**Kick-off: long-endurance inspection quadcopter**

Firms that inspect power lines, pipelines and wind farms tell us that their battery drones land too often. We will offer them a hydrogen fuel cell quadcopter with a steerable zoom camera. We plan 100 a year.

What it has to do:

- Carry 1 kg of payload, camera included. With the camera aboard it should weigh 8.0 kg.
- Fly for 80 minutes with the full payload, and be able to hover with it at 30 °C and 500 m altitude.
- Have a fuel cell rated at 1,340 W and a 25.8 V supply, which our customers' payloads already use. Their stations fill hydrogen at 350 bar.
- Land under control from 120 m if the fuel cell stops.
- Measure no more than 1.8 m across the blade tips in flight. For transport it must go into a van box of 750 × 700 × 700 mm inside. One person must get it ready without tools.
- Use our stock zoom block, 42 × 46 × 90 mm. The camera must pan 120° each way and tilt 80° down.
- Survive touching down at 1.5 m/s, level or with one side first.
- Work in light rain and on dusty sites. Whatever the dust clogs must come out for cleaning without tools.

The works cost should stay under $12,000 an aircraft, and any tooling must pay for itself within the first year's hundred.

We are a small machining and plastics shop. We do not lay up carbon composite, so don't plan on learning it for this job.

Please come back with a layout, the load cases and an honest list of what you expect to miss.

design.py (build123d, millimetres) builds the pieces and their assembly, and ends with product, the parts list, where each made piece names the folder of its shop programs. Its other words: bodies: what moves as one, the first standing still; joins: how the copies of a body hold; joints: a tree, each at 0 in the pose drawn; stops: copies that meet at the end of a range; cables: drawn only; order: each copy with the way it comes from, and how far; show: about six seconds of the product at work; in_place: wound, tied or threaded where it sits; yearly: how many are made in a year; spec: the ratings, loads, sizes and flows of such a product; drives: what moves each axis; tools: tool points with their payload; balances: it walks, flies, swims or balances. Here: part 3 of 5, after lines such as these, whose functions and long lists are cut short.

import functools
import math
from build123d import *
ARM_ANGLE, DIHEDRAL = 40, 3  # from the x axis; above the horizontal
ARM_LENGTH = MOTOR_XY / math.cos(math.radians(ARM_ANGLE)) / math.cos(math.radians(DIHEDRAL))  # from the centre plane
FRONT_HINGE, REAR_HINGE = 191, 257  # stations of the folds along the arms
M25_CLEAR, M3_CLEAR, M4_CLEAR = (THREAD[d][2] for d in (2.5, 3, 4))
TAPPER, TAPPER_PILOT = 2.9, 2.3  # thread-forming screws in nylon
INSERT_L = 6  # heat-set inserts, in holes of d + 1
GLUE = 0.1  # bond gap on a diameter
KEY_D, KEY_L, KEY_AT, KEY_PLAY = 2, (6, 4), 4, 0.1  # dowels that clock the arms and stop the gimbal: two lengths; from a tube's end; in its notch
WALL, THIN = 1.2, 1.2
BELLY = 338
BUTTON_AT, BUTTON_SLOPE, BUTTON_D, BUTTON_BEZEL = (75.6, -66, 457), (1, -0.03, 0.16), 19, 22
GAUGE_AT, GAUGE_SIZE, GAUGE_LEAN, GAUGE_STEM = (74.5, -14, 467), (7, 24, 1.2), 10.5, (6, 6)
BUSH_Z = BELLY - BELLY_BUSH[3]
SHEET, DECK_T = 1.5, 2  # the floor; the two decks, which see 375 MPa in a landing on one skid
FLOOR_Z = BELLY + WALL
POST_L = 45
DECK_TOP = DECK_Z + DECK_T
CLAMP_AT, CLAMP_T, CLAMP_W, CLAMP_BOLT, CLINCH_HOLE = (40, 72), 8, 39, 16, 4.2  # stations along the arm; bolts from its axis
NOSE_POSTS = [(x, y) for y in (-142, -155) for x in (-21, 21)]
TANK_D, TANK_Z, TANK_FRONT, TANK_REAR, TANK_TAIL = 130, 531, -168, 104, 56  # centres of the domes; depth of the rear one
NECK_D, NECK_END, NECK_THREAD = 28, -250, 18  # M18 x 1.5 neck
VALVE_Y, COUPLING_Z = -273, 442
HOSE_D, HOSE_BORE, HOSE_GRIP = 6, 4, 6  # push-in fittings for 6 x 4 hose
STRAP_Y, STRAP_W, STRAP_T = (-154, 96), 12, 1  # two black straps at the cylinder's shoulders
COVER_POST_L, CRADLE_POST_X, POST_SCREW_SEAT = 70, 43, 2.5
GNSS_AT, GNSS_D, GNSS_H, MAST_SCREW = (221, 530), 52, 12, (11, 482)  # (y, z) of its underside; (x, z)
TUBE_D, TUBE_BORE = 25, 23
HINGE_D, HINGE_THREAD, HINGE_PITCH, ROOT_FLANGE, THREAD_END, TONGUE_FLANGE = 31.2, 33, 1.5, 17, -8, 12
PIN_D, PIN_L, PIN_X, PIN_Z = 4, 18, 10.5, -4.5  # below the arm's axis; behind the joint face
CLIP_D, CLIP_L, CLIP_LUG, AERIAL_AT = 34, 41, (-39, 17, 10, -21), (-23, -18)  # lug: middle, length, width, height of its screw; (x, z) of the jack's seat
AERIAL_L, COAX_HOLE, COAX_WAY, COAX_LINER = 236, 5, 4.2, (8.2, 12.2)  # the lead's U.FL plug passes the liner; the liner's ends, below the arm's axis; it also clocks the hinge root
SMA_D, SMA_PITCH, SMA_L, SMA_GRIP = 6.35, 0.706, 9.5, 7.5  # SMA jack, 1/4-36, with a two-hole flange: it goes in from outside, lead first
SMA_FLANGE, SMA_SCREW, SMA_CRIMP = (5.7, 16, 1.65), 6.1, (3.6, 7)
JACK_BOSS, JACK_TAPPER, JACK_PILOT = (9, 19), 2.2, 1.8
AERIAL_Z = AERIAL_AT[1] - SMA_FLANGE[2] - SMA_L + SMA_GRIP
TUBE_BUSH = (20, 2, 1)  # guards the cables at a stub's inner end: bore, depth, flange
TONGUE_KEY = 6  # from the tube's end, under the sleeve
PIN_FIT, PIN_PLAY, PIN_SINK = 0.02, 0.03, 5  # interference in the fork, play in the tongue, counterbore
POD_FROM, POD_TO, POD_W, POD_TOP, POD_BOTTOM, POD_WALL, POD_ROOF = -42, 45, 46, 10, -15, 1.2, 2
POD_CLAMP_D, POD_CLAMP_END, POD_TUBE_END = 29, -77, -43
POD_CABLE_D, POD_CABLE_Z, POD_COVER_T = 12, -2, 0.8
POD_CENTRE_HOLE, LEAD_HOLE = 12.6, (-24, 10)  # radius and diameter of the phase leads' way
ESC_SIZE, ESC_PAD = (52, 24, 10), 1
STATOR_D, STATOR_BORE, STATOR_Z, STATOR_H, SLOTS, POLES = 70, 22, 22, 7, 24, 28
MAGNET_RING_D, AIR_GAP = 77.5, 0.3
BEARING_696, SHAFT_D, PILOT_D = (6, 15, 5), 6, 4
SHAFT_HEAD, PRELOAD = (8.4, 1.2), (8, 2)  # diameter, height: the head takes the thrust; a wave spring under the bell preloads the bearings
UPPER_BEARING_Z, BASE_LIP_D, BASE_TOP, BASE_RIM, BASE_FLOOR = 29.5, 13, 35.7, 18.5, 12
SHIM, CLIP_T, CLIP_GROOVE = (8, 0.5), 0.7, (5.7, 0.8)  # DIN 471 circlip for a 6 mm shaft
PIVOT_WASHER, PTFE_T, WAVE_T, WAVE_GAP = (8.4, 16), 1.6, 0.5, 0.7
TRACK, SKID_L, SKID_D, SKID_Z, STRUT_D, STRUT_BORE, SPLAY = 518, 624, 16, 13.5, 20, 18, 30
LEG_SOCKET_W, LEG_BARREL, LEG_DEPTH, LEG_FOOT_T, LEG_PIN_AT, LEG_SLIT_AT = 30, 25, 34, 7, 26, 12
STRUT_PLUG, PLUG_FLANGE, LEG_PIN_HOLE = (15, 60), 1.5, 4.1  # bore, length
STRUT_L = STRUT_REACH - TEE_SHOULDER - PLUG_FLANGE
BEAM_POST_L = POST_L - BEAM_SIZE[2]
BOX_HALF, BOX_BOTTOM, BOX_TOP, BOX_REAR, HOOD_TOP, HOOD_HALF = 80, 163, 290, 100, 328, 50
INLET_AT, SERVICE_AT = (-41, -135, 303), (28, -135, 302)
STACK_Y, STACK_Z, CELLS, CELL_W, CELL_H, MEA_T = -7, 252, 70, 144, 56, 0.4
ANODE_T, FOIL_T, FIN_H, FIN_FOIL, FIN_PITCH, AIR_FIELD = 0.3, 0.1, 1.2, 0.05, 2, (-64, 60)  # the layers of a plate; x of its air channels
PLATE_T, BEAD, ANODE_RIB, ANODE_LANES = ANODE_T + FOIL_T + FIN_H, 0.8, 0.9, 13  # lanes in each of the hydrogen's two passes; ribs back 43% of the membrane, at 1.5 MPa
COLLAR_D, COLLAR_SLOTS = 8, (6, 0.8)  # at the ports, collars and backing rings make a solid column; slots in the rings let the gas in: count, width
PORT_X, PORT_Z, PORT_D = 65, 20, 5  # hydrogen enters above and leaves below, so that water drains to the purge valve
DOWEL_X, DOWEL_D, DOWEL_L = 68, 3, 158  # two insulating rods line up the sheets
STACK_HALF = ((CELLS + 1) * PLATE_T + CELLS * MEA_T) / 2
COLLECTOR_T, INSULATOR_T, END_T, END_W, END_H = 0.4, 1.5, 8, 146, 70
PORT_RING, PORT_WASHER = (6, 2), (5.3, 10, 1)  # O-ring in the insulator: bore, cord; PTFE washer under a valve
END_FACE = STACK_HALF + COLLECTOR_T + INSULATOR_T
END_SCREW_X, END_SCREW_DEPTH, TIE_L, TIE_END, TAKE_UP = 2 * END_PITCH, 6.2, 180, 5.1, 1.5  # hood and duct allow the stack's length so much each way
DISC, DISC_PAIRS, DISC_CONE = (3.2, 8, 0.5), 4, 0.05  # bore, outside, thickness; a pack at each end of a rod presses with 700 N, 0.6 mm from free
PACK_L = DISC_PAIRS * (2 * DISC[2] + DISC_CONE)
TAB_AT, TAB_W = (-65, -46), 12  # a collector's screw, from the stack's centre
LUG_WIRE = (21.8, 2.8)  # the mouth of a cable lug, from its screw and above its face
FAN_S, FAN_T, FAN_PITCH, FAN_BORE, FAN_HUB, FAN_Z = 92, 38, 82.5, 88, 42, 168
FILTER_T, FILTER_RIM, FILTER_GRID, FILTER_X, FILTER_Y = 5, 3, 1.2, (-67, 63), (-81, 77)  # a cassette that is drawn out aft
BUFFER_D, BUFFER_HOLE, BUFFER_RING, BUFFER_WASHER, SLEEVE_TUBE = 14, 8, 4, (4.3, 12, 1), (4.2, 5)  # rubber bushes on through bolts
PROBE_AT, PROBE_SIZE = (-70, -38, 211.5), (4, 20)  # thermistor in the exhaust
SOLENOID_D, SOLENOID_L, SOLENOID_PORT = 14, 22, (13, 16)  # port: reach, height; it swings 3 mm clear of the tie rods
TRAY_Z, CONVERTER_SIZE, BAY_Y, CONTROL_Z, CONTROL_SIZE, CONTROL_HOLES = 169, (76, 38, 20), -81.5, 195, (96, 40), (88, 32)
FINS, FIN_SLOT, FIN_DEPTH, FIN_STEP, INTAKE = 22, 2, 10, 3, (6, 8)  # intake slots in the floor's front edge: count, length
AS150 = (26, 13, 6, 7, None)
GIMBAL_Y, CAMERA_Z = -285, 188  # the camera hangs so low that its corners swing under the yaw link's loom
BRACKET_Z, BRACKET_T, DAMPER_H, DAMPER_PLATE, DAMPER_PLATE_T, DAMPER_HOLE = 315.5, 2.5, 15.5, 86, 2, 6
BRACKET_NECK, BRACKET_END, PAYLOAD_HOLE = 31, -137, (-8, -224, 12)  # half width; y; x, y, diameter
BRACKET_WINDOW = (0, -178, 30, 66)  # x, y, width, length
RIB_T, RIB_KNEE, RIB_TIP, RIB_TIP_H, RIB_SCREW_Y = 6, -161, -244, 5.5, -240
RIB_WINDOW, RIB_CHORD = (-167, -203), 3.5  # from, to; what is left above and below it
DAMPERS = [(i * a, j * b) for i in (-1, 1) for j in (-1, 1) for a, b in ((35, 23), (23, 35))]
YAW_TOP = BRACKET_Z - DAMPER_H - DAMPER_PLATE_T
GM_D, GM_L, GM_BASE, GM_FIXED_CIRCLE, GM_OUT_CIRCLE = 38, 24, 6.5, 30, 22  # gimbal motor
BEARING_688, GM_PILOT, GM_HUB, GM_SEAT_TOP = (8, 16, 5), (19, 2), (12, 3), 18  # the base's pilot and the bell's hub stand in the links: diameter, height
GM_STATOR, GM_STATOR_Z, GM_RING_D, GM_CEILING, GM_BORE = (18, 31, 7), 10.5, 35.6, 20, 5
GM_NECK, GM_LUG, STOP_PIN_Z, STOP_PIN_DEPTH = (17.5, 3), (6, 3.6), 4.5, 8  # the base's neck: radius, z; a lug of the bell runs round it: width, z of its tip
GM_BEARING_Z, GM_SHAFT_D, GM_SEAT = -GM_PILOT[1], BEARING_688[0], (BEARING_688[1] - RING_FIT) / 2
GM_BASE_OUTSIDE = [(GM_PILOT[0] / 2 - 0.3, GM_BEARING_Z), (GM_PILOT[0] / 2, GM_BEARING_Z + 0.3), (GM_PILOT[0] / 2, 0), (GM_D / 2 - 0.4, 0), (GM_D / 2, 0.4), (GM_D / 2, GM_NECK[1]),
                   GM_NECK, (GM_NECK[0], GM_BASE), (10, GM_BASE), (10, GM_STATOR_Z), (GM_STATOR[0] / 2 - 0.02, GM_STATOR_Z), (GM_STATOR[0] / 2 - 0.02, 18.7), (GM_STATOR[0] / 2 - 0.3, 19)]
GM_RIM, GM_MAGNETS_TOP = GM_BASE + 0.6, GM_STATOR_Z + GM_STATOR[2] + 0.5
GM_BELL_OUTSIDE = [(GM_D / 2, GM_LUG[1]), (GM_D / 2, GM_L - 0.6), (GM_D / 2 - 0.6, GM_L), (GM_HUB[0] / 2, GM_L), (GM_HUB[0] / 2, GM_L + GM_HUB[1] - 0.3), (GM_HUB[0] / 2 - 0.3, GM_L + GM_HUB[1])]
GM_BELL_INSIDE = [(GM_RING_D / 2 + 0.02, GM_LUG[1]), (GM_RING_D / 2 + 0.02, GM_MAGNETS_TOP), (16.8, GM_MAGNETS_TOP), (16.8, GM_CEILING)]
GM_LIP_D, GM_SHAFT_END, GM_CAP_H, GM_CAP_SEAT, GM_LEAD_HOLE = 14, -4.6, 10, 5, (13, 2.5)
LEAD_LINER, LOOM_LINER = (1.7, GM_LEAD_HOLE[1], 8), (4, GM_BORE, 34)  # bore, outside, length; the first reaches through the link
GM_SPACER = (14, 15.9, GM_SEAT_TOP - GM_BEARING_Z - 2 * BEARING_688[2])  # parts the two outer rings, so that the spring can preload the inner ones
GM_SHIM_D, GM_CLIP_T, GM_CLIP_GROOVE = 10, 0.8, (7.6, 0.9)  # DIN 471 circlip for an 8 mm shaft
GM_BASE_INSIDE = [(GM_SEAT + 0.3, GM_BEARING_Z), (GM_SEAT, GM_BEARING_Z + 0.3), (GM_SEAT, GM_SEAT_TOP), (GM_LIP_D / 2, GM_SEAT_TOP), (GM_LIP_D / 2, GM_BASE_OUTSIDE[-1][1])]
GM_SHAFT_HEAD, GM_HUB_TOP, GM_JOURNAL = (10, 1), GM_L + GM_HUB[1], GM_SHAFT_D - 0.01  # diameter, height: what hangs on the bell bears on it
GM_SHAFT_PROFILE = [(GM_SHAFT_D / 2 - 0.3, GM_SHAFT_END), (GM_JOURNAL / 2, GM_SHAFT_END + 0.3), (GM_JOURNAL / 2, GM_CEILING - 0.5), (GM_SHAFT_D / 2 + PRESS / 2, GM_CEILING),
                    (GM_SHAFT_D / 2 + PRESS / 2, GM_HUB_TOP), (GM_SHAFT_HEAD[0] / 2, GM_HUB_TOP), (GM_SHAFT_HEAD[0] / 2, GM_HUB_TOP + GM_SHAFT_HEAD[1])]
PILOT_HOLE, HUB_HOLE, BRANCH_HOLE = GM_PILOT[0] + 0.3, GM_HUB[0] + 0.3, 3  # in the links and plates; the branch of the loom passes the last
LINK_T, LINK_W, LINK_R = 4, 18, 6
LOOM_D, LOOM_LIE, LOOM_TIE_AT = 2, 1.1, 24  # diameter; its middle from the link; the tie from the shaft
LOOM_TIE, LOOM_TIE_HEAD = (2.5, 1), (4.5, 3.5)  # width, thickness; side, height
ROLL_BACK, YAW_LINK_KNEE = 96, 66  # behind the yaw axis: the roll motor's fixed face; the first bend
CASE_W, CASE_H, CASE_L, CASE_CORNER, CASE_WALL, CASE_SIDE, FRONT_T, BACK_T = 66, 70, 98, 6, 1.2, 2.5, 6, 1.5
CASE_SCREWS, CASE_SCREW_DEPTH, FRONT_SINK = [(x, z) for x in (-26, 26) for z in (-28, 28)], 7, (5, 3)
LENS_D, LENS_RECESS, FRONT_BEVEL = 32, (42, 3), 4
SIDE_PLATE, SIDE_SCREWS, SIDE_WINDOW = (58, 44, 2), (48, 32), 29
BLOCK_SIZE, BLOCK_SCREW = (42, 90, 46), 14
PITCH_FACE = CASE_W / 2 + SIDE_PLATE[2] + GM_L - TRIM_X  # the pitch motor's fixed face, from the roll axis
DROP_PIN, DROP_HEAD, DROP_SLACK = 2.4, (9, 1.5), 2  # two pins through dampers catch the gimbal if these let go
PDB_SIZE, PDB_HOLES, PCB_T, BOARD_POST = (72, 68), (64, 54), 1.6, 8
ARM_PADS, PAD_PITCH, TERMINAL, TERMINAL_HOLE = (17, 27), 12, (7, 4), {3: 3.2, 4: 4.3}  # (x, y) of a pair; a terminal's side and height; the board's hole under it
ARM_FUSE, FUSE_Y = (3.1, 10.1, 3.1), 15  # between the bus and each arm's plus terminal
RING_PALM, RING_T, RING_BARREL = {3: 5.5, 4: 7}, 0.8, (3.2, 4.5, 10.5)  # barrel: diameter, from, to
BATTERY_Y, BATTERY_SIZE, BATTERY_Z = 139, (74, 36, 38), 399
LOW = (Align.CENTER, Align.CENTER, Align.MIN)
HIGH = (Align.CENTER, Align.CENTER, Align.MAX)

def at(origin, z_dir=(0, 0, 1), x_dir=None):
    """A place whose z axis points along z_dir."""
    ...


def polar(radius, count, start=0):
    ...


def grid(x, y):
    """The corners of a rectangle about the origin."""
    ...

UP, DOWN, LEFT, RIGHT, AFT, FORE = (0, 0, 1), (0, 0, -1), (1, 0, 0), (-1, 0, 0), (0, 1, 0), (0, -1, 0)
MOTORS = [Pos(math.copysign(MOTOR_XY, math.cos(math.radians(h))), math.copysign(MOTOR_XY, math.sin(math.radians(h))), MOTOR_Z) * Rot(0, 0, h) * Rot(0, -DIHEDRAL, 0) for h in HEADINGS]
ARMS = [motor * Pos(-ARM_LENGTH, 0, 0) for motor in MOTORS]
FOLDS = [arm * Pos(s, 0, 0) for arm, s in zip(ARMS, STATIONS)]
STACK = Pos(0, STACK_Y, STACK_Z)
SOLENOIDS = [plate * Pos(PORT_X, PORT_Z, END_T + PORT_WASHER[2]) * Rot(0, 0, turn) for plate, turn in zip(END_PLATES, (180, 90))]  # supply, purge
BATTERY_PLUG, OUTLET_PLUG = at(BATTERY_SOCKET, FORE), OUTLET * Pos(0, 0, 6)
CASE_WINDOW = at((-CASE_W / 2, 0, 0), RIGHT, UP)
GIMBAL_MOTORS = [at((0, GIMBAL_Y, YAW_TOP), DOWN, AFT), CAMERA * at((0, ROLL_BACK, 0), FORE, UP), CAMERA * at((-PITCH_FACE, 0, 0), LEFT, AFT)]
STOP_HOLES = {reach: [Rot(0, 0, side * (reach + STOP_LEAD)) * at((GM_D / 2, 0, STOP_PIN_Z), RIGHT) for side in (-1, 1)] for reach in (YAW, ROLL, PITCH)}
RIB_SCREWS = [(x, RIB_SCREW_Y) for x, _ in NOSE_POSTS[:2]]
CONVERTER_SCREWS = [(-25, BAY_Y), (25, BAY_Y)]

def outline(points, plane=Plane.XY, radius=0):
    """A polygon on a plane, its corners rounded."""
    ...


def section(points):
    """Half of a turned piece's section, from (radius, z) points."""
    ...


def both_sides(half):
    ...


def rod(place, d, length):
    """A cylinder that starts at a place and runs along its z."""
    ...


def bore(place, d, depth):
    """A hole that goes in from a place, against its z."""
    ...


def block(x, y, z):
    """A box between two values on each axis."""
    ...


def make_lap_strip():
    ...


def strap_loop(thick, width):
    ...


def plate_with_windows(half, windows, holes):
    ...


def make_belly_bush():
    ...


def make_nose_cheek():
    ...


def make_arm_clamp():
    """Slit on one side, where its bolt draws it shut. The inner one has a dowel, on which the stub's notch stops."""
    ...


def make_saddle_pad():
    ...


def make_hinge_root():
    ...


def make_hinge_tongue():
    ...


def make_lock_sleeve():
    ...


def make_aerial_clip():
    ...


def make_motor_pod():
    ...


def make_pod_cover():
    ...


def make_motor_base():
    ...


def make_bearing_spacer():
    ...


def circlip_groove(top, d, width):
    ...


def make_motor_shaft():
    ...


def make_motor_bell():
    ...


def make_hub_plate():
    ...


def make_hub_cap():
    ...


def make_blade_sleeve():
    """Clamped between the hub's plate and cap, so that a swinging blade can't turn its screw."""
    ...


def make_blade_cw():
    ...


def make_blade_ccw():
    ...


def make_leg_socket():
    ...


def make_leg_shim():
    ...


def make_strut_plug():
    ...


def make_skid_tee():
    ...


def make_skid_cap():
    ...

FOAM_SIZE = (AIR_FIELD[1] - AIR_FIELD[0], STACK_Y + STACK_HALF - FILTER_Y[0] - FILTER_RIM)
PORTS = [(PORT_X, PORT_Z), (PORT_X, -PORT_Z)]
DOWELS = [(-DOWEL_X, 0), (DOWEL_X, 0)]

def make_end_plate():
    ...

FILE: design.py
def cell_sheet(thick, tab=False, port=PORT_D):
    with BuildPart() as sheet:
        with BuildSketch():
            Rectangle(CELL_W, CELL_H)
            if tab:
                with Locations((TAB_AT[0], TAB_AT[1] - TAB_W / 2)):
                    RectangleRounded(TAB_W, -TAB_AT[1], 3, align=(Align.CENTER, Align.MIN))
                with Locations(TAB_AT):
                    Circle(4.3 / 2, mode=Mode.SUBTRACT)
            for d, spots in ((port, PORTS), (DOWEL_D + 2 * GLUE, DOWELS)):
                with Locations(*spots):
                    Circle(d / 2, mode=Mode.SUBTRACT)
        extrude(amount=thick)
    return sheet.part


def make_collector():
    return cell_sheet(COLLECTOR_T, tab=True)


def make_insulator():
    return cell_sheet(INSULATOR_T, port=PORT_RING[0] + 2 * PORT_RING[1] + 0.2)


def make_air_filter():
    with BuildPart() as foam:
        with BuildSketch():
            Rectangle(*FOAM_SIZE)
        extrude(amount=FILTER_T)
    return foam.part


# ================================================================ gimbal and camera
def rib_profile():
    """In the y-z plane, from the bracket's top."""
    height = BUSH_Z - BRACKET_Z - BRACKET_T
    slope = (height - RIB_TIP_H) / (RIB_KNEE - RIB_TIP)
    window = [*((y, RIB_CHORD) for y in RIB_WINDOW), *((y, height - slope * (RIB_KNEE - y) - RIB_CHORD) for y in reversed(RIB_WINDOW))]
    with BuildSketch() as profile:
        add(outline([(RIB_TIP, 0), (BRACKET_END, 0), (BRACKET_END, height), (RIB_KNEE, height), (RIB_TIP, RIB_TIP_H)], radius=1))
        add(outline(window[::-1], radius=2.4), mode=Mode.SUBTRACT)
    return profile.sketch


RIB_HOLES = [(M3_CLEAR, NOSE_POSTS[0][1]), (M3_CLEAR, NOSE_POSTS[2][1]), (3, RIB_SCREW_Y)]  # diameter, y


def make_nose_rib():
    with BuildPart() as rib:
        extrude(rib_profile(), RIB_T, UP)
        add([rod(at((y, 0, RIB_T / 2), AFT), d, BUSH_Z - BRACKET_Z) for d, y in RIB_HOLES], mode=Mode.SUBTRACT)
    return rib.part


def make_nose_bracket():
    half = DAMPER_PLATE / 2
    edge = [(half, GIMBAL_Y - half), (half, GIMBAL_Y + half), (BRACKET_NECK, GIMBAL_Y + half + 6), (BRACKET_NECK, BRACKET_END)]
    holes = [(DAMPER_HOLE, [(x, GIMBAL_Y + y) for x, y in DAMPERS]), (M3_CLEAR, [*NOSE_POSTS, *RIB_SCREWS]), (PAYLOAD_HOLE[2], [PAYLOAD_HOLE[:2]])]
    with BuildPart() as bracket:
        extrude(plate_with_windows(edge, [BRACKET_WINDOW], holes), BRACKET_T, UP)
    return bracket.part


def make_damper_plate():
    half = DAMPER_PLATE / 2
    holes = [(DAMPER_HOLE, DAMPERS), (M25_CLEAR, polar(GM_FIXED_CIRCLE / 2, 4, 45)), (PILOT_HOLE, [(0, 0)]), (BRANCH_HOLE, [(0, GM_LEAD_HOLE[0])])]
    with BuildPart() as plate:
        extrude(plate_with_windows([(half, -half), (half, half)], [(-31, 0, 14, 28), (31, 0, 14, 28), (0, -31, 28, 14)], holes), DAMPER_PLATE_T, UP)
    return plate.part


# A gimbal motor has its fixed face at z = 0 and its output face at z = GM_L.
def make_gimbal_base():
    with BuildPart() as base:
        revolve(section([*GM_BASE_OUTSIDE, *reversed(GM_BASE_INSIDE)]), Axis.Z)
        add([rod(Pos(x, y), 2.5, GM_BASE) for x, y in polar(GM_FIXED_CIRCLE / 2, 4, 45)], mode=Mode.SUBTRACT)
        add(rod(Pos(GM_LEAD_HOLE[0], 0), GM_LEAD_HOLE[1], GM_BASE), mode=Mode.SUBTRACT)
        add([rod(place, KEY_D - PIN_FIT, STOP_PIN_DEPTH) for pair in STOP_HOLES.values() for place in pair], mode=Mode.SUBTRACT)
    return base.part


def make_gimbal_bell():
    with BuildPart() as bell:
        revolve(section([*GM_BELL_OUTSIDE, (GM_SHAFT_D / 2, GM_HUB_TOP), (GM_SHAFT_D / 2, GM_CEILING), *reversed(GM_BELL_INSIDE)]), Axis.Z)
        with BuildSketch():  # of the skirt, only the lug is left
            Circle(GM_D)
            Rectangle(GM_D, GM_LUG[0], align=(Align.MIN, Align.CENTER), mode=Mode.SUBTRACT)
        extrude(amount=GM_RIM, mode=Mode.SUBTRACT)
        add([rod(Pos(x, y, GM_CEILING), 2.5, GM_L - GM_CEILING) for x, y in polar(GM_OUT_CIRCLE / 2, 4, 45)], mode=Mode.SUBTRACT)
    return bell.part


def make_gimbal_shaft():
    with BuildPart() as shaft:
        revolve(section([(GM_BORE / 2, GM_SHAFT_END), *GM_SHAFT_PROFILE, (GM_BORE / 2, GM_SHAFT_PROFILE[-1][1])]), Axis.Z)
        revolve(circlip_groove(GM_BEARING_Z - SHIM[1], *GM_CLIP_GROOVE), Axis.Z, mode=Mode.SUBTRACT)
    return shaft.part


def make_gimbal_spacer():
    return ring(*GM_SPACER)


def make_motor_cap():
    with BuildPart() as cap:
        Cylinder(GM_D / 2, GM_CAP_H, align=LOW)
        fillet(cap.edges().group_by(Axis.Z)[-1], 1)
        Cylinder(GM_D / 2 - THIN, GM_CAP_H - THIN, align=LOW, mode=Mode.SUBTRACT)
        with PolarLocations(GM_FIXED_CIRCLE / 2, 4, 45):
            Cylinder(3.6, GM_CAP_H - 1, align=LOW)
        with Locations((0, 0, GM_CAP_H)):
            with PolarLocations(GM_FIXED_CIRCLE / 2, 4, 45):
                CounterBoreHole(M25_CLEAR / 2, 2.5, GM_CAP_H - GM_CAP_SEAT)
        add(block((0, GM_D), (-3, 3), (0, GM_CAP_H - THIN)), mode=Mode.SUBTRACT)  # the cable's way in
    return cap.part


def link_strip(plane, path):
    """A strip of sheet bent along a path, which is its inner face; the bends turn right."""
    ways = [(Vector(b) - Vector(a)).normalized() for a, b in zip(path, path[1:])]
    normals = [Vector(-way.Y, way.X) for way in ways]
    mitres = [normals[0], *((a + b) / (1 + a.dot(b)) for a, b in zip(normals, normals[1:])), normals[-1]]
    outer = [tuple(Vector(p) + m * LINK_T)[:2] for p, m in zip(path, mitres)]
    with BuildSketch() as side:
        add(outline([*path, *reversed(outer)]))
        for corners, radius in ((path[1:-1], LINK_R), (outer[1:-1], LINK_R + LINK_T)):
            fillet([side.vertices().sort_by_distance(p)[0] for p in corners], radius)
    return plane * side.sketch


def link(plane, path, ends):
    """A bent arm from one motor's output face to the next motor's fixed face."""
    with BuildPart() as arm:
        extrude(link_strip(plane, path), LINK_W / 2, both=True)
        for place, (circle, middle, holes) in zip(ends, LINK_DISCS):
            add(rod(place, circle + 7, LINK_T))
            add([rod(place, middle, LINK_T), *(rod(place * Pos(x, y), d, LINK_T) for d, x, y in holes)], mode=Mode.SUBTRACT)
    return arm.part


YAW_RISE = YAW_TOP - GM_L - LINK_T - CAMERA_Z
YAW_PATH = [(0, YAW_RISE), (YAW_LINK_KNEE, YAW_RISE), (ROLL_BACK, YAW_RISE - ROLL_BACK + YAW_LINK_KNEE), (ROLL_BACK, 0)]
ROLL_PATH = [(-PITCH_FACE, 0), (-PITCH_FACE, ROLL_BACK - GM_L - LINK_T), (0, ROLL_BACK - GM_L - LINK_T)]
YAW_ENDS = [Pos(0, 0, YAW_RISE), at((0, ROLL_BACK, 0), AFT, UP)]
ROLL_ENDS = [at((*ROLL_PATH[-1], 0), AFT), at((-PITCH_FACE, 0, 0), RIGHT, AFT)]
# The discs at a link's ends: bolt circle, middle hole, small holes
LINK_DISCS = [(circle, middle, [*((M25_CLEAR, x, y) for x, y in polar(circle / 2, 4, 45)), *more])
              for circle, middle, more in ((GM_OUT_CIRCLE, HUB_HOLE, []), (GM_FIXED_CIRCLE, PILOT_HOLE, [(BRANCH_HOLE, GM_LEAD_HOLE[0], 0)]))]


def make_yaw_link():
    return link(Plane.YZ, YAW_PATH, YAW_ENDS)


def make_roll_link():
    return link(Plane.XY, ROLL_PATH, ROLL_ENDS)


def make_side_plate():
    with BuildPart() as plate:
        with BuildSketch():
            RectangleRounded(*SIDE_PLATE[:2], 5)
            Circle(HUB_HOLE / 2, mode=Mode.SUBTRACT)
            with Locations(*grid(*SIDE_SCREWS), *polar(GM_OUT_CIRCLE / 2, 4, 45)):
                Circle(M25_CLEAR / 2, mode=Mode.SUBTRACT)
        extrude(amount=SIDE_PLATE[2])
    return plate.part


def case_outside(radius=3):
    w, h = CASE_W / 2, CASE_H / 2
    return outline(both_sides([(w - CASE_CORNER, -h), (w, CASE_CORNER - h), (w, h - CASE_CORNER), (w - CASE_CORNER, h)]), radius=radius)


def case_inside():
    """Thin walls, a thicker one under the pitch motor, and a screw port in each corner."""
    w, h, (x, y) = CASE_W / 2 - CASE_WALL, CASE_H / 2 - CASE_WALL, CASE_SCREWS[-1]
    port = [(x - 1, h), (x - 1, y + 2.4), (x - 2.5, y + 1), (x - 2.5, y - 1), (x - 1, y - 2.5), (x + 1, y - 2.5), (x + 2.4, y - 1)]

    def half(side):
        upper = [*port, (side, y - 1)]
        return [*upper, *((a, -b) for a, b in reversed(upper))]

    return outline([*half(w), *((-a, b) for a, b in reversed(half(CASE_W / 2 - CASE_SIDE)))], radius=0.5)


# The camera's case and end plates have their own z along the line of sight.
def make_camera_case():
    with BuildPart() as case:
        extrude(case_outside(), CASE_L / 2, both=True)
        extrude(case_inside(), CASE_L / 2, both=True, mode=Mode.SUBTRACT)
        add([bore(CASE_WINDOW, SIDE_WINDOW, CASE_SIDE), *(bore(CASE_WINDOW * Pos(x, y), 2.5, CASE_SIDE) for x, y in grid(*SIDE_SCREWS))], mode=Mode.SUBTRACT)
        add([bore(at((x, y, end * CASE_L / 2), (0, 0, end)), 2.5, CASE_SCREW_DEPTH) for x, y in CASE_SCREWS for end in (1, -1)], mode=Mode.SUBTRACT)
    return case.part


def make_camera_front():
    with BuildPart() as front:
        extrude(case_outside(), FRONT_T, UP)
        with BuildSketch():
            offset(case_outside(radius=0), FRONT_T - FRONT_BEVEL, kind=Kind.INTERSECTION)
        extrude(amount=FRONT_T, taper=45, mode=Mode.INTERSECT)
        with Locations((0, 0, FRONT_T)):
            CounterBoreHole(LENS_D / 2 + 0.2, LENS_RECESS[0] / 2, LENS_RECESS[1])
            with Locations(*CASE_SCREWS):
                CounterBoreHole(M25_CLEAR / 2, FRONT_SINK[0] / 2, FRONT_SINK[1])
    return front.part


def make_camera_back():
    with BuildPart() as back:
        extrude(case_outside(), BACK_T, UP)
        with Locations(*CASE_SCREWS, (-BLOCK_SCREW, 0), (BLOCK_SCREW, 0)):
            Hole(M25_CLEAR / 2)
    return back.part


# ================================================================ bought: fasteners, bearings, tubes
def screw(d, length, head, key=0, point=0):
    """A screw that bears on z = 0; head is the (radius, z) outline of its head."""
    tip = [(0.2 * d / 2, -length), (d / 2, -length + point)] if point else [(0.38 * d, -length), (d / 2, -length + 0.12 * d)]
    top = head[-1][1]
    with BuildPart() as part:
        revolve(section([(0, -length), *tip, (d / 2, 0), *head, (0, top)]), Axis.Z)
        if key:
            with BuildSketch(Plane.XY.offset(top)):
                RegularPolygon(key / 2, 6, major_radius=False)
            extrude(amount=-0.6 * top, mode=Mode.SUBTRACT)
    return part.part


def button_screw(d, length):
    """ISO 7380."""
    r, h, key = {2.5: (2.35, 1.4, 1.5), 3: (2.85, 1.65, 2), 4: (3.8, 2.2, 2.5), 5: (4.75, 2.75, 3)}[d]
    return screw(d, length, [(r, 0), (r, 0.15 * h), (0.91 * r, 0.4 * h), (0.48 * r, h)], key)


def cap_screw(d, length):
    """ISO 4762."""
    r, key = {2.5: (2.25, 2), 3: (2.75, 2.5), 4: (3.5, 3)}[d]
    return screw(d, length, [(r, 0), (r, 0.9 * d), (0.9 * r, d)], key)


def tapping_screw(d, length):
    head = {TAPPER: [(2.75, 0), (2.75, 1.39), (1.8, 2.41)], JACK_TAPPER: [(2.1, 0), (2.1, 1.06), (1.4, 1.83)]}[d]
    return screw(d, length, head, point=0.8 * d)


def thumb_screw(d, length):
    """DIN 464."""
    return screw(d, length, [(d, 0), (d, 1.5 * d), (2 * d, 1.5 * d), (2 * d, 2.3 * d)])


def make_tie_rod():
    with BuildPart() as tie:
        Cylinder(3 / 2, TIE_L, align=HIGH)
        chamfer(tie.edges().group_by(Axis.Z)[0], 0.36)
    return tie.part


def ring(inner, outer, height, start=0):
    with BuildPart() as part:
        revolve(section([(inner / 2, start), (outer / 2, start), (outer / 2, start + height), (inner / 2, start + height)]), Axis.Z)
    return part.part


def insert(d, length):
    return ring(d, d + 1, length, -length)


def hexagon(flats, height, start=0):
    with BuildPart() as part:
        with BuildSketch(Plane.XY.offset(start)):
            RegularPolygon(flats / 2, 6, major_radius=False)
        extrude(amount=height)
    return part.part


def lock_nut(d):
    """ISO 10511."""
    flats, body, height = {3: (5.5, 2.4, 4), 4: (7, 3.2, 5)}[d]
    with BuildPart() as nut:
        add(hexagon(flats, body))
        with Locations((0, 0, body)):
            Cone(0.47 * flats, 0.4 * flats, height - body, align=LOW)
        Hole(d / 2)
    return nut.part


def standoff(length, stud=0):
    depth = min(length / 2, 8)
    with BuildPart() as post:
        add(hexagon(5.5, length))
        add(bore(Pos(0, 0, length), 3, depth), mode=Mode.SUBTRACT)
        add(bore(Pos(), 3, stud) if stud else rod(Pos(), 3, depth), mode=Mode.ADD if stud else Mode.SUBTRACT)
    return post.part


def ball_track(size, play=0):
    with BuildPart() as track:
        with Locations((0, 0, size[2] / 2)):
            Torus(size[0] / 2 + 0.2 * (size[1] - size[0]), 0.09 * (size[1] - size[0]) + play)
    return track.part


def inner_ring(size):
    return ring(size[0], size[0] + 0.32 * (size[1] - size[0]), size[2]) - ball_track(size, 0.05)


def outer_ring(size):
    return ring(size[0] + 0.38 * (size[1] - size[0]), size[1], size[2]) + ball_track(size)


def circlip(groove, thick, back, lug, gap):
    """DIN 471: its width at the back and at its lugs, and the gap between these."""
    inner, eye = groove / 2, gap / 2 + 1.2
    with BuildPart() as clip:
        with BuildSketch():
            with Locations((0, 0.2 * back)):
                Circle(inner + 0.8 * back)
            with Locations((-eye, -0.6 * inner), (eye, -0.6 * inner)):
                Rectangle(2.4, inner + lug, align=(Align.CENTER, Align.MAX))
            Circle(inner + lug, mode=Mode.INTERSECT)
            Circle(inner, mode=Mode.SUBTRACT)
            Rectangle(gap, 2 * groove, align=(Align.CENTER, Align.MAX), mode=Mode.SUBTRACT)
            with Locations(*((x, -inner - 0.39 * lug) for x in (-eye, eye))):
                Circle(0.6, mode=Mode.SUBTRACT)
        extrude(amount=thick)
    return clip.part


def o_ring(inner, cord):
    with BuildPart() as seal:
        Torus((inner + cord) / 2, cord / 2)
    return seal.part


def dowel(d, length, lead):
    with BuildPart() as pin:
        Cylinder(d / 2, length, align=LOW)
        chamfer(pin.edges().filter_by(GeomType.CIRCLE), lead)
    return pin.part


def grommet(hole, inner, panel):
    """It sits in a wall from z = 0 to its thickness."""
    r, lip = hole / 2, 1.25
    with BuildPart() as part:
        revolve(section([(inner / 2, -lip), (r + lip, -lip), (r + lip, 0), (r, 0), (r, panel), (r + lip, panel), (r + lip, panel + lip), (inner / 2, panel + lip)]), Axis.Z)
    return part.part


def make_mount_bush():
    """Stands on the hood; its spigot lines the hole in belly and floor."""
    gap = BELLY - HOOD_TOP
    with BuildPart() as bush:
        add([rod(Pos(), BUFFER_D, gap), rod(Pos(0, 0, gap), BUFFER_HOLE, WALL + SHEET)])
        Hole(SLEEVE_TUBE[1] / 2)
    return bush.part


def make_spring_pack():
    """Pairs of disc springs that face each other in turn, as fitted."""
    inner, outer, pair, pitch = DISC[0] / 2, DISC[1] / 2, 2 * DISC[2], PACK_L / DISC_PAIRS
    with BuildPart() as pack:
        for k in range(DISC_PAIRS):
            a, b = (k * pitch + DISC_CONE * lift for lift in ((0, 1), (1, 0))[k % 2])
            revolve(section([(inner, a), (inner + 0.3, a), (outer - 0.3, b), (outer, b), (outer, b + pair), (outer - 0.3, b + pair), (inner + 0.3, a + pair), (inner, a + pair)]), Axis.Z)
    return pack.part


def make_clinch_nut():
    with BuildPart() as nut:
        add([rod(Pos(), 6.3, 1.5), bore(Pos(), CLINCH_HOLE, 0.9)])
        Hole(3 / 2)
    return nut.part


def make_tube_bush():
    inner, depth, flange = TUBE_BUSH
    with BuildPart() as bush:
        add([rod(Pos(), TUBE_BORE, depth), bore(Pos(), TUBE_D - 0.4, flange)])
        Hole(inner / 2)
        add(notch(depth, -flange), mode=Mode.SUBTRACT)  # its split passes the dowel
    return bush.part


DROP_PIN_L = BRACKET_T + DAMPER_H + DAMPER_PLATE_T + 2.4 + DROP_SLACK + 2 * DROP_HEAD[1]


def make_drop_pin():
    with BuildPart() as pin:
        add([rod(Pos(), *DROP_HEAD), bore(Pos(), DROP_PIN, DROP_PIN_L)])
    return pin.part


def make_cable_lug():
    """Its ring lies on z = 0, and the wire leaves along +x."""
    barrel = at((7.5, 0, LUG_WIRE[1]), LEFT)
    with BuildPart() as lug:
        with BuildSketch():
            Circle(9.5 / 2)
            Rectangle(8.1, 4.8, align=(Align.MIN, Align.CENTER))
            Circle(4.3 / 2, mode=Mode.SUBTRACT)
        extrude(amount=1)
        add([rod(barrel, 5.6, 0.8), rod(barrel * Pos(0, 0, 0.8), 6.7, LUG_WIRE[0] - 8.3)])
        add(rod(barrel * Pos(0, 0, 6.2), 5.6, LUG_WIRE[0]), mode=Mode.SUBTRACT)
    return lug.part


def ring_lug(d):
    """Uninsulated. Its ring lies on z = 0, and the wire leaves along +x."""
    barrel, start, end = RING_BARREL
    with BuildPart() as lug:
        with BuildSketch():
            Circle(RING_PALM[d] / 2)
            Rectangle(start + 1, barrel - 0.4, align=(Align.MIN, Align.CENTER))
            Circle(TERMINAL_HOLE[d] / 2, mode=Mode.SUBTRACT)
        extrude(amount=RING_T)
        add(rod(at((start, 0, barrel / 2 + 0.1), LEFT), barrel, end - start))
    return lug.part


def board_terminal(d):
    """Its four solder pins are left off."""
    side, height = TERMINAL
    with BuildPart() as terminal:
        Box(side, side, height, align=LOW)
        Hole(d / 2)
    return terminal.part


def tube(outer, inner, length, holes=()):
    with BuildPart() as part:
        add(ring(inner, outer, length))
        for hole in holes:
            add(hole, mode=Mode.SUBTRACT)
    return part.part


STUB_START = CLAMP_AT[0] - CLAMP_T / 2


def notch(z, end):
    """In the top of a tube, from its end to a dowel at z."""
    r = (KEY_D + KEY_PLAY) / 2
    return [rod(at((0, 0, z), RIGHT), 2 * r, TUBE_D), block((-TUBE_D, 0), (-r, r), sorted((z, end)))]


def stub_tube(station):
    key = KEY_AT + TUBE_D / 2 * math.tan(math.radians(DIHEDRAL))
    return tube(TUBE_D, TUBE_BORE, station - ROOT_FLANGE - STUB_START, [rod(at((0, 0, station + AERIAL_AT[0] - STUB_START), LEFT), COAX_HOLE, TUBE_D), *notch(key, 0)])


def arm_tube(station):
    length = ARM_LENGTH + POD_TUBE_END - station - TONGUE_FLANGE
    return tube(TUBE_D, TUBE_BORE, length, [rod(at((0, 0, TONGUE_KEY), RIGHT), KEY_D + GLUE, TUBE_D), *notch(length - KEY_AT, length)])


def make_strut():
    return tube(STRUT_D, STRUT_BORE, STRUT_L, [rod(at((0, -STRUT_D, STRUT_L + PLUG_FLANGE - LEG_PIN_AT), AFT), LEG_PIN_HOLE, 2 * STRUT_D)])


# ================================================================ bought: motors and electrics
def stator_core(inner, outer, height, slots):
    r = outer / 2
    with BuildPart() as core:
        with BuildSketch():
            Circle(r)
            Circle(r - 1, mode=Mode.SUBTRACT)
            with PolarLocations(r, slots, 180 / slots):  # slot mouths
                Rectangle(4, 1.4, mode=Mode.SUBTRACT)
            with PolarLocations(0.8 * r - 0.5, slots):  # teeth
                Rectangle(0.4 * r, 2.4)
            Circle(max(0.68 * r, inner / 2 + 2))
            Circle(inner / 2, mode=Mode.SUBTRACT)
            if outer > 3 * inner:
                with PolarLocations(0.49 * r, 6, 30):
                    Circle(0.12 * r, mode=Mode.SUBTRACT)
        extrude(amount=height)
    return core.part


def stator_coils(inner, outer, height, slots, overhang):
    root, tip = max(0.34 * outer, inner / 2 + 2) + 0.1, outer / 2 - 1.6
    with BuildPart() as coils:
        with BuildSketch(Plane.XY.offset(-overhang)):
            with PolarLocations((root + tip) / 2, slots):
                Rectangle(tip - root, 2 * root * math.tan(math.pi / slots) - 0.3)
        extrude(amount=height + 2 * overhang)
        add(ring(2 * root + 0.6, 2 * root + 2.6, overhang - 0.4, -overhang + 0.2))  # the links between the coils
        with BuildSketch():
            with PolarLocations((root + tip) / 2, slots):
                Rectangle(tip, 2.4)
        extrude(amount=height, mode=Mode.SUBTRACT)
    return coils.part

def magnet_ring(stator, outer, height, poles):
    face = stator / 2 + AIR_GAP
    back = (face + outer / 2) / 2 + 0.15
    with BuildPart() as rotor:
        with BuildSketch():
            Circle(outer / 2)
            Circle(face, mode=Mode.SUBTRACT)
            with PolarLocations(face - 0.5, poles):  # the gaps between the magnets
                Rectangle(back - face + 0.5, 1.4, align=(Align.MIN, Align.CENTER), mode=Mode.SUBTRACT)
        extrude(amount=height)
    return rotor.part


def slab(width, length, thick):
    with BuildPart() as pad:
        with BuildSketch():
            RectangleRounded(width, length, 2)
        extrude(amount=thick)
    return pad.part


def cased(size, radius=2, holes=()):
    """A unit in a plain case that stands on z = 0; holes are (place, diameter, depth)."""
    with BuildPart() as unit:
        with BuildSketch():
            RectangleRounded(*size[:2], radius)
        extrude(amount=size[2])
        chamfer(unit.edges().group_by(Axis.Z)[-1], 0.6)
        for hole in holes:
            add(bore(*hole), mode=Mode.SUBTRACT)
    return unit.part


def make_converter():
    w, l, h = CONVERTER_SIZE
    with BuildPart() as unit:
        add(cased(CONVERTER_SIZE, 2, [(at((x, 0, 0), DOWN), 3, 6) for x, _ in CONVERTER_SCREWS]))
        with Locations((0, 0, h)):  # fins
            with GridLocations(FIN_STEP, 0, FINS, 1):
                Box(FIN_SLOT, l, FIN_DEPTH, align=HIGH, mode=Mode.SUBTRACT)
    return unit.part


def make_aerial():
    length = AERIAL_L + AERIAL_Z
    with BuildPart() as aerial:
        revolve(section([(0, SMA_GRIP), (SMA_D / 2, SMA_GRIP), (SMA_D / 2, 0), (5.8, 0), (5.8, 35), (5, 41), (5, 147), (4.4, 159), (2.2, 169), (2, length), (0, length)]), Axis.Z)
    return aerial.part


def make_aerial_jack():
    width, length, thick = SMA_FLANGE
    with BuildPart() as jack:  # its flange bears on z = 0
        with BuildSketch():
            SlotOverall(length, width, rotation=90)
            with Locations((0, -SMA_SCREW), (0, SMA_SCREW)):
                Circle(2.6 / 2, mode=Mode.SUBTRACT)
        extrude(amount=thick)
        add([rod(Pos(0, 0, thick), SMA_D, SMA_L), bore(Pos(), *SMA_CRIMP)])
    return jack.part


def make_gnss():
    r = GNSS_D / 2
    with BuildPart() as puck:
        with BuildSketch(Plane.XZ):
            with BuildLine():
                crown = EllipticalCenterArc((0, 3), r, GNSS_H - 3, start_angle=0, arc_size=90)
                Polyline(crown @ 1, (0, 0), (r - 3, 0), crown @ 0)
            make_face()
        revolve(axis=Axis.Z)
    return puck.part


def make_charge_gauge():
    with BuildPart() as gauge:  # a strip that lies on the wall, and a stem for its leads
        add([cased(GAUGE_SIZE), bore(Pos(), *GAUGE_STEM)])
    return gauge.part


def make_power_button():
    with BuildPart() as button:  # 19 mm panel switch
        revolve(section([(0, -24), (8, -24), (8, -16), (BUTTON_D / 2, -16), (BUTTON_D / 2, 0), (BUTTON_BEZEL / 2, 0), (BUTTON_BEZEL / 2, 1), (9.5, 2), (8, 2), (8, 0.5), (7, 0.5), (7, 2), (0, 2)]), Axis.Z)
    return button.part


def make_button_nut():
    with BuildPart() as nut:
        add(hexagon(22, 2.5))
        Hole(BUTTON_D / 2)
    return nut.part


def power_socket(size):
    width, thick, pins, pin_d, screws = size
    with BuildPart() as socket:
        with BuildSketch():
            RectangleRounded(2 * screws + 9, thick + 6.6, 4)
        extrude(amount=2)
        with BuildSketch(Plane.XY.offset(-10)):
            RectangleRounded(width, thick, 1)
        extrude(amount=16)
        with Locations((-screws, 0, 2), (screws, 0, 2)):
            Hole(1.6, 2)
        with Locations((-pins, 0, 6), (pins, 0, 6)):
            Hole(pin_d / 2, 8)
    return socket.part


def power_plug(size, length):
    width, thick, pins, pin_d, _ = size
    with BuildPart() as plug:
        add(cased((width, thick, length), 1))
        add([bore(Pos(x, 0), pin_d, 7) for x in (-pins, pins)])
    return plug.part


def make_battery():
    return cased(BATTERY_SIZE, 2, [(Pos(0, -BATTERY_Y, -BATTERY_Z) * BATTERY_PLUG * Pos(x, 0), AS150[3], 8) for x in (-AS150[2], AS150[2])])


def make_thermistor():
    with BuildPart() as probe:
        Cylinder(PROBE_SIZE[0] / 2, PROBE_SIZE[1], align=LOW)
        fillet(probe.edges().group_by(Axis.Z)[-1], 1.5)
    return probe.part


def make_fan_frame():
    with BuildPart() as frame:
        with BuildSketch(Plane.XY, Plane.XY.offset(FAN_T - 3)):
            RectangleRounded(FAN_S, FAN_S, 4)
        extrude(amount=3)
        Cylinder(FAN_S / 2 - 0.2, FAN_T, align=LOW)
        with Locations(*grid(FAN_PITCH, FAN_PITCH)):
            Cylinder(3.6, FAN_T, align=LOW)
            Cylinder(M3_CLEAR / 2 + 0.2, FAN_T, align=LOW, mode=Mode.SUBTRACT)
        Cylinder(FAN_BORE / 2, FAN_T, align=LOW, mode=Mode.SUBTRACT)
        Cylinder(FAN_HUB / 2, 3, align=LOW)
        with PolarLocations((FAN_BORE + FAN_HUB) / 4, 4):
            Box((FAN_BORE - FAN_HUB) / 2 + 2, 4, 3, align=LOW)
    return frame.part


def make_fan_rotor():
    low, high = 3.4, FAN_T - 0.5
    with BuildPart() as vane:
        for r, half in ((FAN_HUB / 2 - 2, 6), (FAN_BORE / 2 - 4.5, 14)):
            with BuildSketch(Plane.YZ.offset(r)):
                Polygon((-half, low + 1), (-half + 2, low + 1), (half, high - 1), (half - 2, high - 1), align=None)
        loft()
    with BuildPart() as rotor:
        add(rod(Pos(0, 0, low), FAN_HUB, high - low))
        with PolarLocations(0, 7):
            add(vane.part)
    return rotor.part


def make_zoom_block():
    w, l, h = BLOCK_SIZE
    front = CASE_L / 2 + FRONT_T - LENS_RECESS[1]
    with BuildPart() as unit:
        add(cased((w, h, l), 3, [(at((x, 0, 0), DOWN), 2.5, 6) for x in (-BLOCK_SCREW, BLOCK_SCREW)]).moved(Pos(0, 0, -CASE_L / 2)))
        add(rod(Pos(0, 0, l - CASE_L / 2), LENS_D, front + 1 - l + CASE_L / 2))
        add(bore(Pos(0, 0, front + 1), LENS_D - 9, 3), mode=Mode.SUBTRACT)
    return unit.part


def make_lens():
    r = LENS_D / 2 - 4.5
    with BuildPart() as lens:
        with BuildSketch(Plane.XZ):
            with BuildLine():
                face = RadiusArc((r, 1), (0, 2.6), -42)
                Polyline(face @ 1, (0, 0), (r, 0), face @ 0)
            make_face()
        revolve(axis=Axis.Z)
    return lens.part


def make_damper():
    """A hollow rubber ball with a button at each end, between plates at z = 0 and DAMPER_H."""
    r, low, high = DAMPER_HOLE / 2, -DAMPER_PLATE_T, DAMPER_H + BRACKET_T
    with BuildPart() as ball:
        with BuildSketch(Plane.XZ):
            with BuildLine():
                belly = ThreePointArc((r + 1.5, 0), (7.5, DAMPER_H / 2), (r + 1.5, DAMPER_H))
                Polyline(belly @ 1, (r, DAMPER_H), (r, high), (r + 1.2, high), (r + 0.6, high + 1.2), (1.5, high + 1.2), (1.5, DAMPER_H - 2), (5.5, DAMPER_H / 2),
                         (1.5, 2), (1.5, low - 1.2), (r + 0.6, low - 1.2), (r + 1.2, low), (r, low), (r, 0), belly @ 0)
            make_face()
        revolve(axis=Axis.Z)
    return ball.part


def make_loom_tie():
    """Drawn tight round a link, whose inner face is z = 0, and the loom that lies on it."""
    (width, thick), (side, height) = LOOM_TIE, LOOM_TIE_HEAD
    inside = outline(both_sides([(LOOM_LIE, 2 * LOOM_LIE), (LINK_W / 2, 0), (LINK_W / 2, -LINK_T)]), Plane.YZ)
    with BuildPart() as tie:
        extrude(offset(inside, thick, mode=Mode.PRIVATE), width / 2, both=True)
        extrude(inside, width / 2, both=True, mode=Mode.SUBTRACT)
        with Locations((0, 0, -LINK_T)):
            Box(side, side, height, align=HIGH)
    return tie.part


def make_battery_strap():
    w, l, h = BATTERY_SIZE
    with BuildPart() as strap:
        with BuildSketch(Plane.YZ):
            with Locations((BATTERY_Y, BATTERY_Z + h / 2 - 1)):
                RectangleRounded(l + 6, h + 4, 1.2)
                Rectangle(l + 4, h + 2, mode=Mode.SUBTRACT)
        extrude(amount=10, both=True)
    return strap.part


# ================================================================ bought: hydrogen system
def make_cylinder():
    """Its z runs aft from the centre of the front dome."""
    length, neck = TANK_REAR - TANK_FRONT, NECK_END - TANK_FRONT
    with BuildPart() as tank:
        for wall, r_neck, mode in ((0, NECK_D / 2, Mode.ADD), (4, NECK_THREAD / 2, Mode.SUBTRACT)):
            r = TANK_D / 2 - wall
            with BuildSketch(Plane.XZ):
                with BuildLine():
                    dome = RadiusArc((r_neck, -math.sqrt(r * r - r_neck**2)), (r, 0), -r)
                    tail = EllipticalCenterArc((0, length), r, TANK_TAIL - wall, start_angle=0, arc_size=90)
                    Line(dome @ 1, tail @ 0)
                    Polyline(tail @ 1, (0, neck), (r_neck, neck), dome @ 0)
                make_face()
            revolve(axis=Axis.Z, mode=mode)
    return tank.part


def make_regulator():
    """Cylinder valve and regulator, about the crossing of its ports."""
    seat, drop = NECK_END - VALVE_Y, TANK_Z - COUPLING_Z
    ports = [(AFT, [(12.5, 0), (12.5, seat), (NECK_THREAD / 2, seat), (NECK_THREAD / 2, seat + 14)]),
             (FORE, [(12.5, 0), (12.5, 24), (9, 26), (9, 38), (6.5, 39), (6.5, 52), (4, 54), (4, 62)]),  # regulator bonnet
             (LEFT, [(10.5, 0), (10.5, 32), (7, 36), (7, 42), (5, 44), (4.5, 50), (2.2, 52), (2.2, 76)]),  # pressure sensor
             (RIGHT, [(9, 0), (9, 30), (6.5, 31), (6.5, 47)]),  # fill port
             (UP, [(8, 0), (8, 20), (9, 21), (9, 31), (8, 32)]),  # hand valve
             (DOWN, [(8.5, 0), (8.5, 42), (7.5, 44), (7.5, drop - 6), (5, drop - 4), (5, drop)])]  # shut-off and quick coupling
    with BuildPart() as valve:
        for way, profile in ports:
            place = at((0, 0, 0), way)
            revolve(place * section([(0, 0), *profile, (0, profile[-1][1])]), Axis((0, 0, 0), way))
        add([hexagon(22, 9, 22).moved(at((0, 0, 0), LEFT)), hexagon(19, 7, 22).moved(at((0, 0, 0), RIGHT)), rod(at((0, 0, 16), RIGHT), 4, 40)])
        add([rod(at((0, 0, 0), AFT), 3, seat + 14), rod(at((0, 0, 1.5), DOWN), HOSE_BORE, drop + 1.5), bore(at((0, 0, -drop), DOWN), HOSE_D, HOSE_GRIP)], mode=Mode.SUBTRACT)
    return valve.part


def make_inlet_union():
    with BuildPart() as union:  # push-in bulkhead union for 6 mm hose, M10 x 1
        add([hexagon(13, 4), rod(Pos(), 11, 16), bore(Pos(), 10, 10)])
        Hole(HOSE_BORE / 2)
        add([bore(Pos(0, 0, 16), HOSE_D, HOSE_GRIP), rod(Pos(0, 0, -10), HOSE_D, HOSE_GRIP)], mode=Mode.SUBTRACT)
    return union.part


def make_union_nut():
    with BuildPart() as nut:
        add(hexagon(13, 3))
        Hole(10 / 2)
    return nut.part


def make_solenoid():
    reach, height = SOLENOID_PORT
    port = at((reach, 0, height), LEFT)
    with BuildPart() as valve:  # M5 spigot below, hose port at the side
        add([hexagon(SOLENOID_D + 0.5, 5), rod(Pos(), SOLENOID_D, SOLENOID_L), bore(Pos(), 5, 6), bore(port, 9, reach)])
        add([bore(Pos(0, 0, height + 1), 2.5, height + 7), bore(port, HOSE_BORE, reach + 1.5), bore(port, HOSE_D, HOSE_GRIP)], mode=Mode.SUBTRACT)
    return valve.part


def hose(radius, *corners):
    with BuildPart() as part:
        with BuildLine():
            FilletPolyline(*corners, radius=radius)
        with BuildSketch(Plane(corners[0], z_dir=Vector(corners[1]) - Vector(corners[0]))):
            Circle(HOSE_D / 2)
            Circle(HOSE_BORE / 2, mode=Mode.SUBTRACT)
        sweep()
    return part.part


def valve_port(k, out=-HOSE_GRIP):
    """A point on the axis of a solenoid valve's hose port."""
    return tuple((SOLENOIDS[k] * Pos(SOLENOID_PORT[0] + out, 0, SOLENOID_PORT[1])).position)


def make_supply_hose():
    x, y, z = INLET_AT
    return hose(30, (0, VALVE_Y, COUPLING_Z + HOSE_GRIP), (0, VALVE_Y, 372), (x, -198, 331), (x, -168, z), (x, y - 16 + HOSE_GRIP, z))


def make_feed_hose():
    x, y, z = INLET_AT
    _, port_y, port_z = valve_port(0)
    return hose(15, (x, y + 10 - HOSE_GRIP, z), (x, -108, z), (x, port_y, port_z), valve_port(0))


def make_bipolar_plate():
    """A foil with beads pressed on one face and a corrugated foil welded to the other. The beads are drawn solid."""
    (left, right), top, pass_h = AIR_FIELD, ANODE_T + FOIL_T, CELL_H / 2 - BEAD
    lane, ends = (pass_h + ANODE_RIB / 2) / ANODE_LANES, right + BEAD / 2
    turns = [(left + FIN_PITCH * (k + end), k % 2) for k in range(round((right - left) / FIN_PITCH)) for end in (0, 1)]
    under = [(x + FIN_FOIL / 2 * (1 if high else -1) * (1, -1)[n % 2], top + high * (FIN_H - FIN_FOIL)) for n, (x, high) in enumerate(turns)]
    over = [(x - FIN_FOIL / 2 * (1 if high else -1) * (1, -1)[n % 2], top + FIN_FOIL + high * (FIN_H - FIN_FOIL)) for n, (x, high) in enumerate(turns)]
    with BuildPart() as plate:
        add(cell_sheet(FOIL_T).moved(Pos(0, 0, ANODE_T)))
        with BuildSketch():  # anode: hydrogen runs across the upper half, down, and back along the lower half, between ribs that lie one within the other
            Rectangle(CELL_W, CELL_H)
            Rectangle(CELL_W - 2 * BEAD, CELL_H - 2 * BEAD, mode=Mode.SUBTRACT)
            for k in range(ANODE_LANES - 1, 0, -1):
                for reach, mode in ((k * lane + ANODE_RIB / 2, Mode.ADD), (k * lane - ANODE_RIB / 2, Mode.SUBTRACT)):
                    with Locations((ends, 0)):
                        Rectangle(ends - left - pass_h + reach, 2 * reach, align=(Align.MAX, Align.CENTER), mode=mode)
            with Locations((CELL_W / 2, 0)):
                Rectangle(CELL_W / 2 - left - pass_h, ANODE_RIB, align=(Align.MAX, Align.CENTER))
            with Locations((left, 0)):
                Rectangle(BEAD, CELL_H, align=(Align.MAX, Align.CENTER))
            with Locations(*DOWELS):
                Circle(DOWEL_D / 2 + GLUE + BEAD)
                Circle(DOWEL_D / 2 + GLUE, mode=Mode.SUBTRACT)
            with Locations(*PORTS):
                Circle(COLLAR_D / 2)
                Circle(PORT_D / 2, mode=Mode.SUBTRACT)
                with PolarLocations((COLLAR_D + PORT_D) / 4, COLLAR_SLOTS[0]):
                    Rectangle((COLLAR_D - PORT_D) / 2 + 0.4, COLLAR_SLOTS[1], mode=Mode.SUBTRACT)
        extrude(amount=ANODE_T)
        extrude(outline([*under, *reversed(over)], Plane.XZ), CELL_H / 2, both=True)  # cathode: air runs down through the corrugations
        with BuildSketch(Plane.XY.offset(top)):  # frames shut the air out of both margins; collars seal round the ports and dowels
            for a, b in ((-CELL_W / 2, left - FIN_FOIL), (right + FIN_FOIL, CELL_W / 2)):
                with Locations(((a + b) / 2, 0)):
                    Rectangle(b - a, CELL_H)
                    Rectangle(b - a - 2 * BEAD, CELL_H - 2 * BEAD, mode=Mode.SUBTRACT)
            for spots, outer, inner in ((PORTS, COLLAR_D, PORT_D), (DOWELS, DOWEL_D + 2 * (GLUE + BEAD), DOWEL_D + 2 * GLUE)):
                with Locations(*spots):
                    Circle(outer / 2)
                    Circle(inner / 2, mode=Mode.SUBTRACT)
        extrude(amount=FIN_H)
    return plate.part


# ================================================================ assembly
if __name__ == "__main__":
    FLOOR_TOP, BOARD_Z = FLOOR_Z + SHEET, DECK_TOP + BOARD_POST
    CLIP_SCREWS = [fold * at((CLIP_LUG[0], CLIP_LUG[2] / 2, CLIP_LUG[3]), AFT) for fold in FOLDS]
    AERIALS = [fold * at((AERIAL_AT[0], 0, AERIAL_AT[1]), DOWN) for fold in FOLDS]
    STUBS = [arm * at((STUB_START, 0, 0), LEFT, DOWN) for arm in ARMS]
    LIFT_BEARINGS = [motor * Pos(0, 0, z) for motor in MOTORS for z in (UPPER_BEARING_Z, POD_TOP)]
    GIMBAL_BEARINGS = [motor * Pos(0, 0, z) for motor in GIMBAL_MOTORS for z in (GM_SEAT_TOP - BEARING_688[2], GM_BEARING_Z)]
    CELL_FACES = [STACK * at((0, STACK_HALF - k * (PLATE_T + MEA_T), 0), FORE) for k in range(CELLS + 1)]
    COLLECTORS = [STACK * at((0, y, 0), FORE) for y in (-STACK_HALF, STACK_HALF + COLLECTOR_T)]
    INSULATORS = [STACK * at((0, y, 0), FORE) for y in (INSULATOR_T - END_FACE, END_FACE)]
    FAN = Pos(0, STACK_Y, FAN_Z)

    m25x5, m25x6, m25x8, m25x12 = (button_screw(2.5, length) for length in (5, 6, 8, 12))
    m3x5, m3x6, m3x8, m3x10, m3x12, m3x16, m3x20, m3x30 = (button_screw(3, length) for length in (5, 6, 8, 10, 12, 16, 20, 30))
    m4x6, m4x8, m4x20, m4x25 = (button_screw(4, length) for length in (6, 8, 20, 25))
    plus_terminal, minus_terminal, plus_lug, minus_lug = board_terminal(4), board_terminal(3), ring_lug(4), ring_lug(3)
    arm_fuse = cased(ARM_FUSE, 1)
    m3_insert, m4_insert, tapper, m3_nut, m4_nut = insert(3, INSERT_L), insert(4, INSERT_L), tapping_screw(TAPPER, 9.5), lock_nut(3), lock_nut(4)
    front_screw, clamp_bolt, fan_screw = cap_screw(2.5, 8), cap_screw(3, 40), cap_screw(3, 45)
    clinch_nut, long_key, short_key = make_clinch_nut(), *(dowel(KEY_D, length, 0.2) for length in KEY_L)
    pod_grommet, lead_grommet = grommet(POD_CABLE_D, 8, POD_FROM + POD_WALL - POD_TUBE_END), grommet(LEAD_HOLE[1], 7, BASE_FLOOR - POD_TOP + POD_ROOF)
    coax_liner, loom_liner = ring(COAX_WAY, COAX_HOLE, COAX_LINER[1] - COAX_LINER[0]), ring(*LOOM_LINER)
    cable_lug, port_ring, port_washer = make_cable_lug(), o_ring(*PORT_RING), ring(*PORT_WASHER)
    frame_post, beam_post, board_post, cover_post = standoff(POST_L), standoff(BEAM_POST_L), standoff(BOARD_POST), standoff(COVER_POST_L, 6)
    lap_strip, belly_bush, nose_cheek, nose_rib = make_lap_strip(), make_belly_bush(), make_nose_cheek(), make_nose_rib()
    arm_clamp, tube_bush, saddle_pad, cylinder_strap = make_arm_clamp(), make_tube_bush(), make_saddle_pad(), strap_loop(STRAP_T, STRAP_W)
    front_stub, rear_stub, front_tube, rear_tube = stub_tube(FRONT_HINGE), stub_tube(REAR_HINGE), arm_tube(FRONT_HINGE), arm_tube(REAR_HINGE)
    hinge_root, hinge_tongue, hinge_pin, sleeve_ring, lock_sleeve = make_hinge_root(), make_hinge_tongue(), dowel(PIN_D, PIN_L, 0.3), o_ring(TUBE_D, 1.5), make_lock_sleeve()
    aerial_clip, aerial, aerial_jack, jack_screw = make_aerial_clip(), make_aerial(), make_aerial_jack(), tapping_screw(JACK_TAPPER, 6.5)
    motor_pod, pod_cover, thermal_pad, speed_controller = make_motor_pod(), make_pod_cover(), slab(*ESC_SIZE[:2], ESC_PAD), cased(ESC_SIZE)
    motor_base, motor_bell, motor_shaft, bearing_spacer = make_motor_base(), make_motor_bell(), make_motor_shaft(), make_bearing_spacer()
    lift_stator, lift_coils = stator_core(STATOR_BORE, STATOR_D, STATOR_H, SLOTS), stator_coils(STATOR_BORE, STATOR_D, STATOR_H, SLOTS, 2.5)
    lift_magnets = magnet_ring(STATOR_D, MAGNET_RING_D, STATOR_H + 2, POLES)
    inner_696, outer_696, inner_688, outer_688 = inner_ring(BEARING_696), outer_ring(BEARING_696), inner_ring(BEARING_688), outer_ring(BEARING_688)
    lift_shim, lift_spring, lift_circlip = ring(SHAFT_D + 0.1, *SHIM), ring(SHAFT_D + 0.1, *PRELOAD), circlip(CLIP_GROOVE[0], CLIP_T, 1.3, 2.7, 1.5)
    gimbal_shim, gimbal_spring = (ring(GM_SHAFT_D + 0.1, GM_SHIM_D, height) for height in (SHIM[1], PRELOAD[1]))
    gimbal_circlip, gimbal_spacer = circlip(GM_CLIP_GROOVE[0], GM_CLIP_T, 1.5, 3.2, 1.8), make_gimbal_spacer()
    hub_plate, hub_cap, blade_cw, blade_ccw, blade_sleeve = make_hub_plate(), make_hub_cap(), make_blade_cw(), make_blade_ccw(), make_blade_sleeve()
    ptfe_washer, wave_washer = ring(*PIVOT_WASHER, PTFE_T), ring(*PIVOT_WASHER, WAVE_T)
    leg_socket, leg_shim, leg_screw, strut_plug = make_leg_socket(), make_leg_shim(), cap_screw(4, 30), make_strut_plug()
    strut, skid_tee, skid, skid_cap = make_strut(), make_skid_tee(), tube(SKID_D, SKID_D - 2, SKID_L), make_skid_cap()
    end_plate, insulator, collector, bipolar_plate, membrane = make_end_plate(), make_insulator(), make_collector(), make_bipolar_plate(), cell_sheet(MEA_T)
    tie_rod, spring_pack, stack_dowel, solenoid = make_tie_rod(), make_spring_pack(), dowel(DOWEL_D, DOWEL_L, 0.5), make_solenoid()
    mount_bush, mount_ring, mount_washer = make_mount_bush(), ring(SLEEVE_TUBE[1], BUFFER_D, BUFFER_RING), ring(*BUFFER_WASHER)
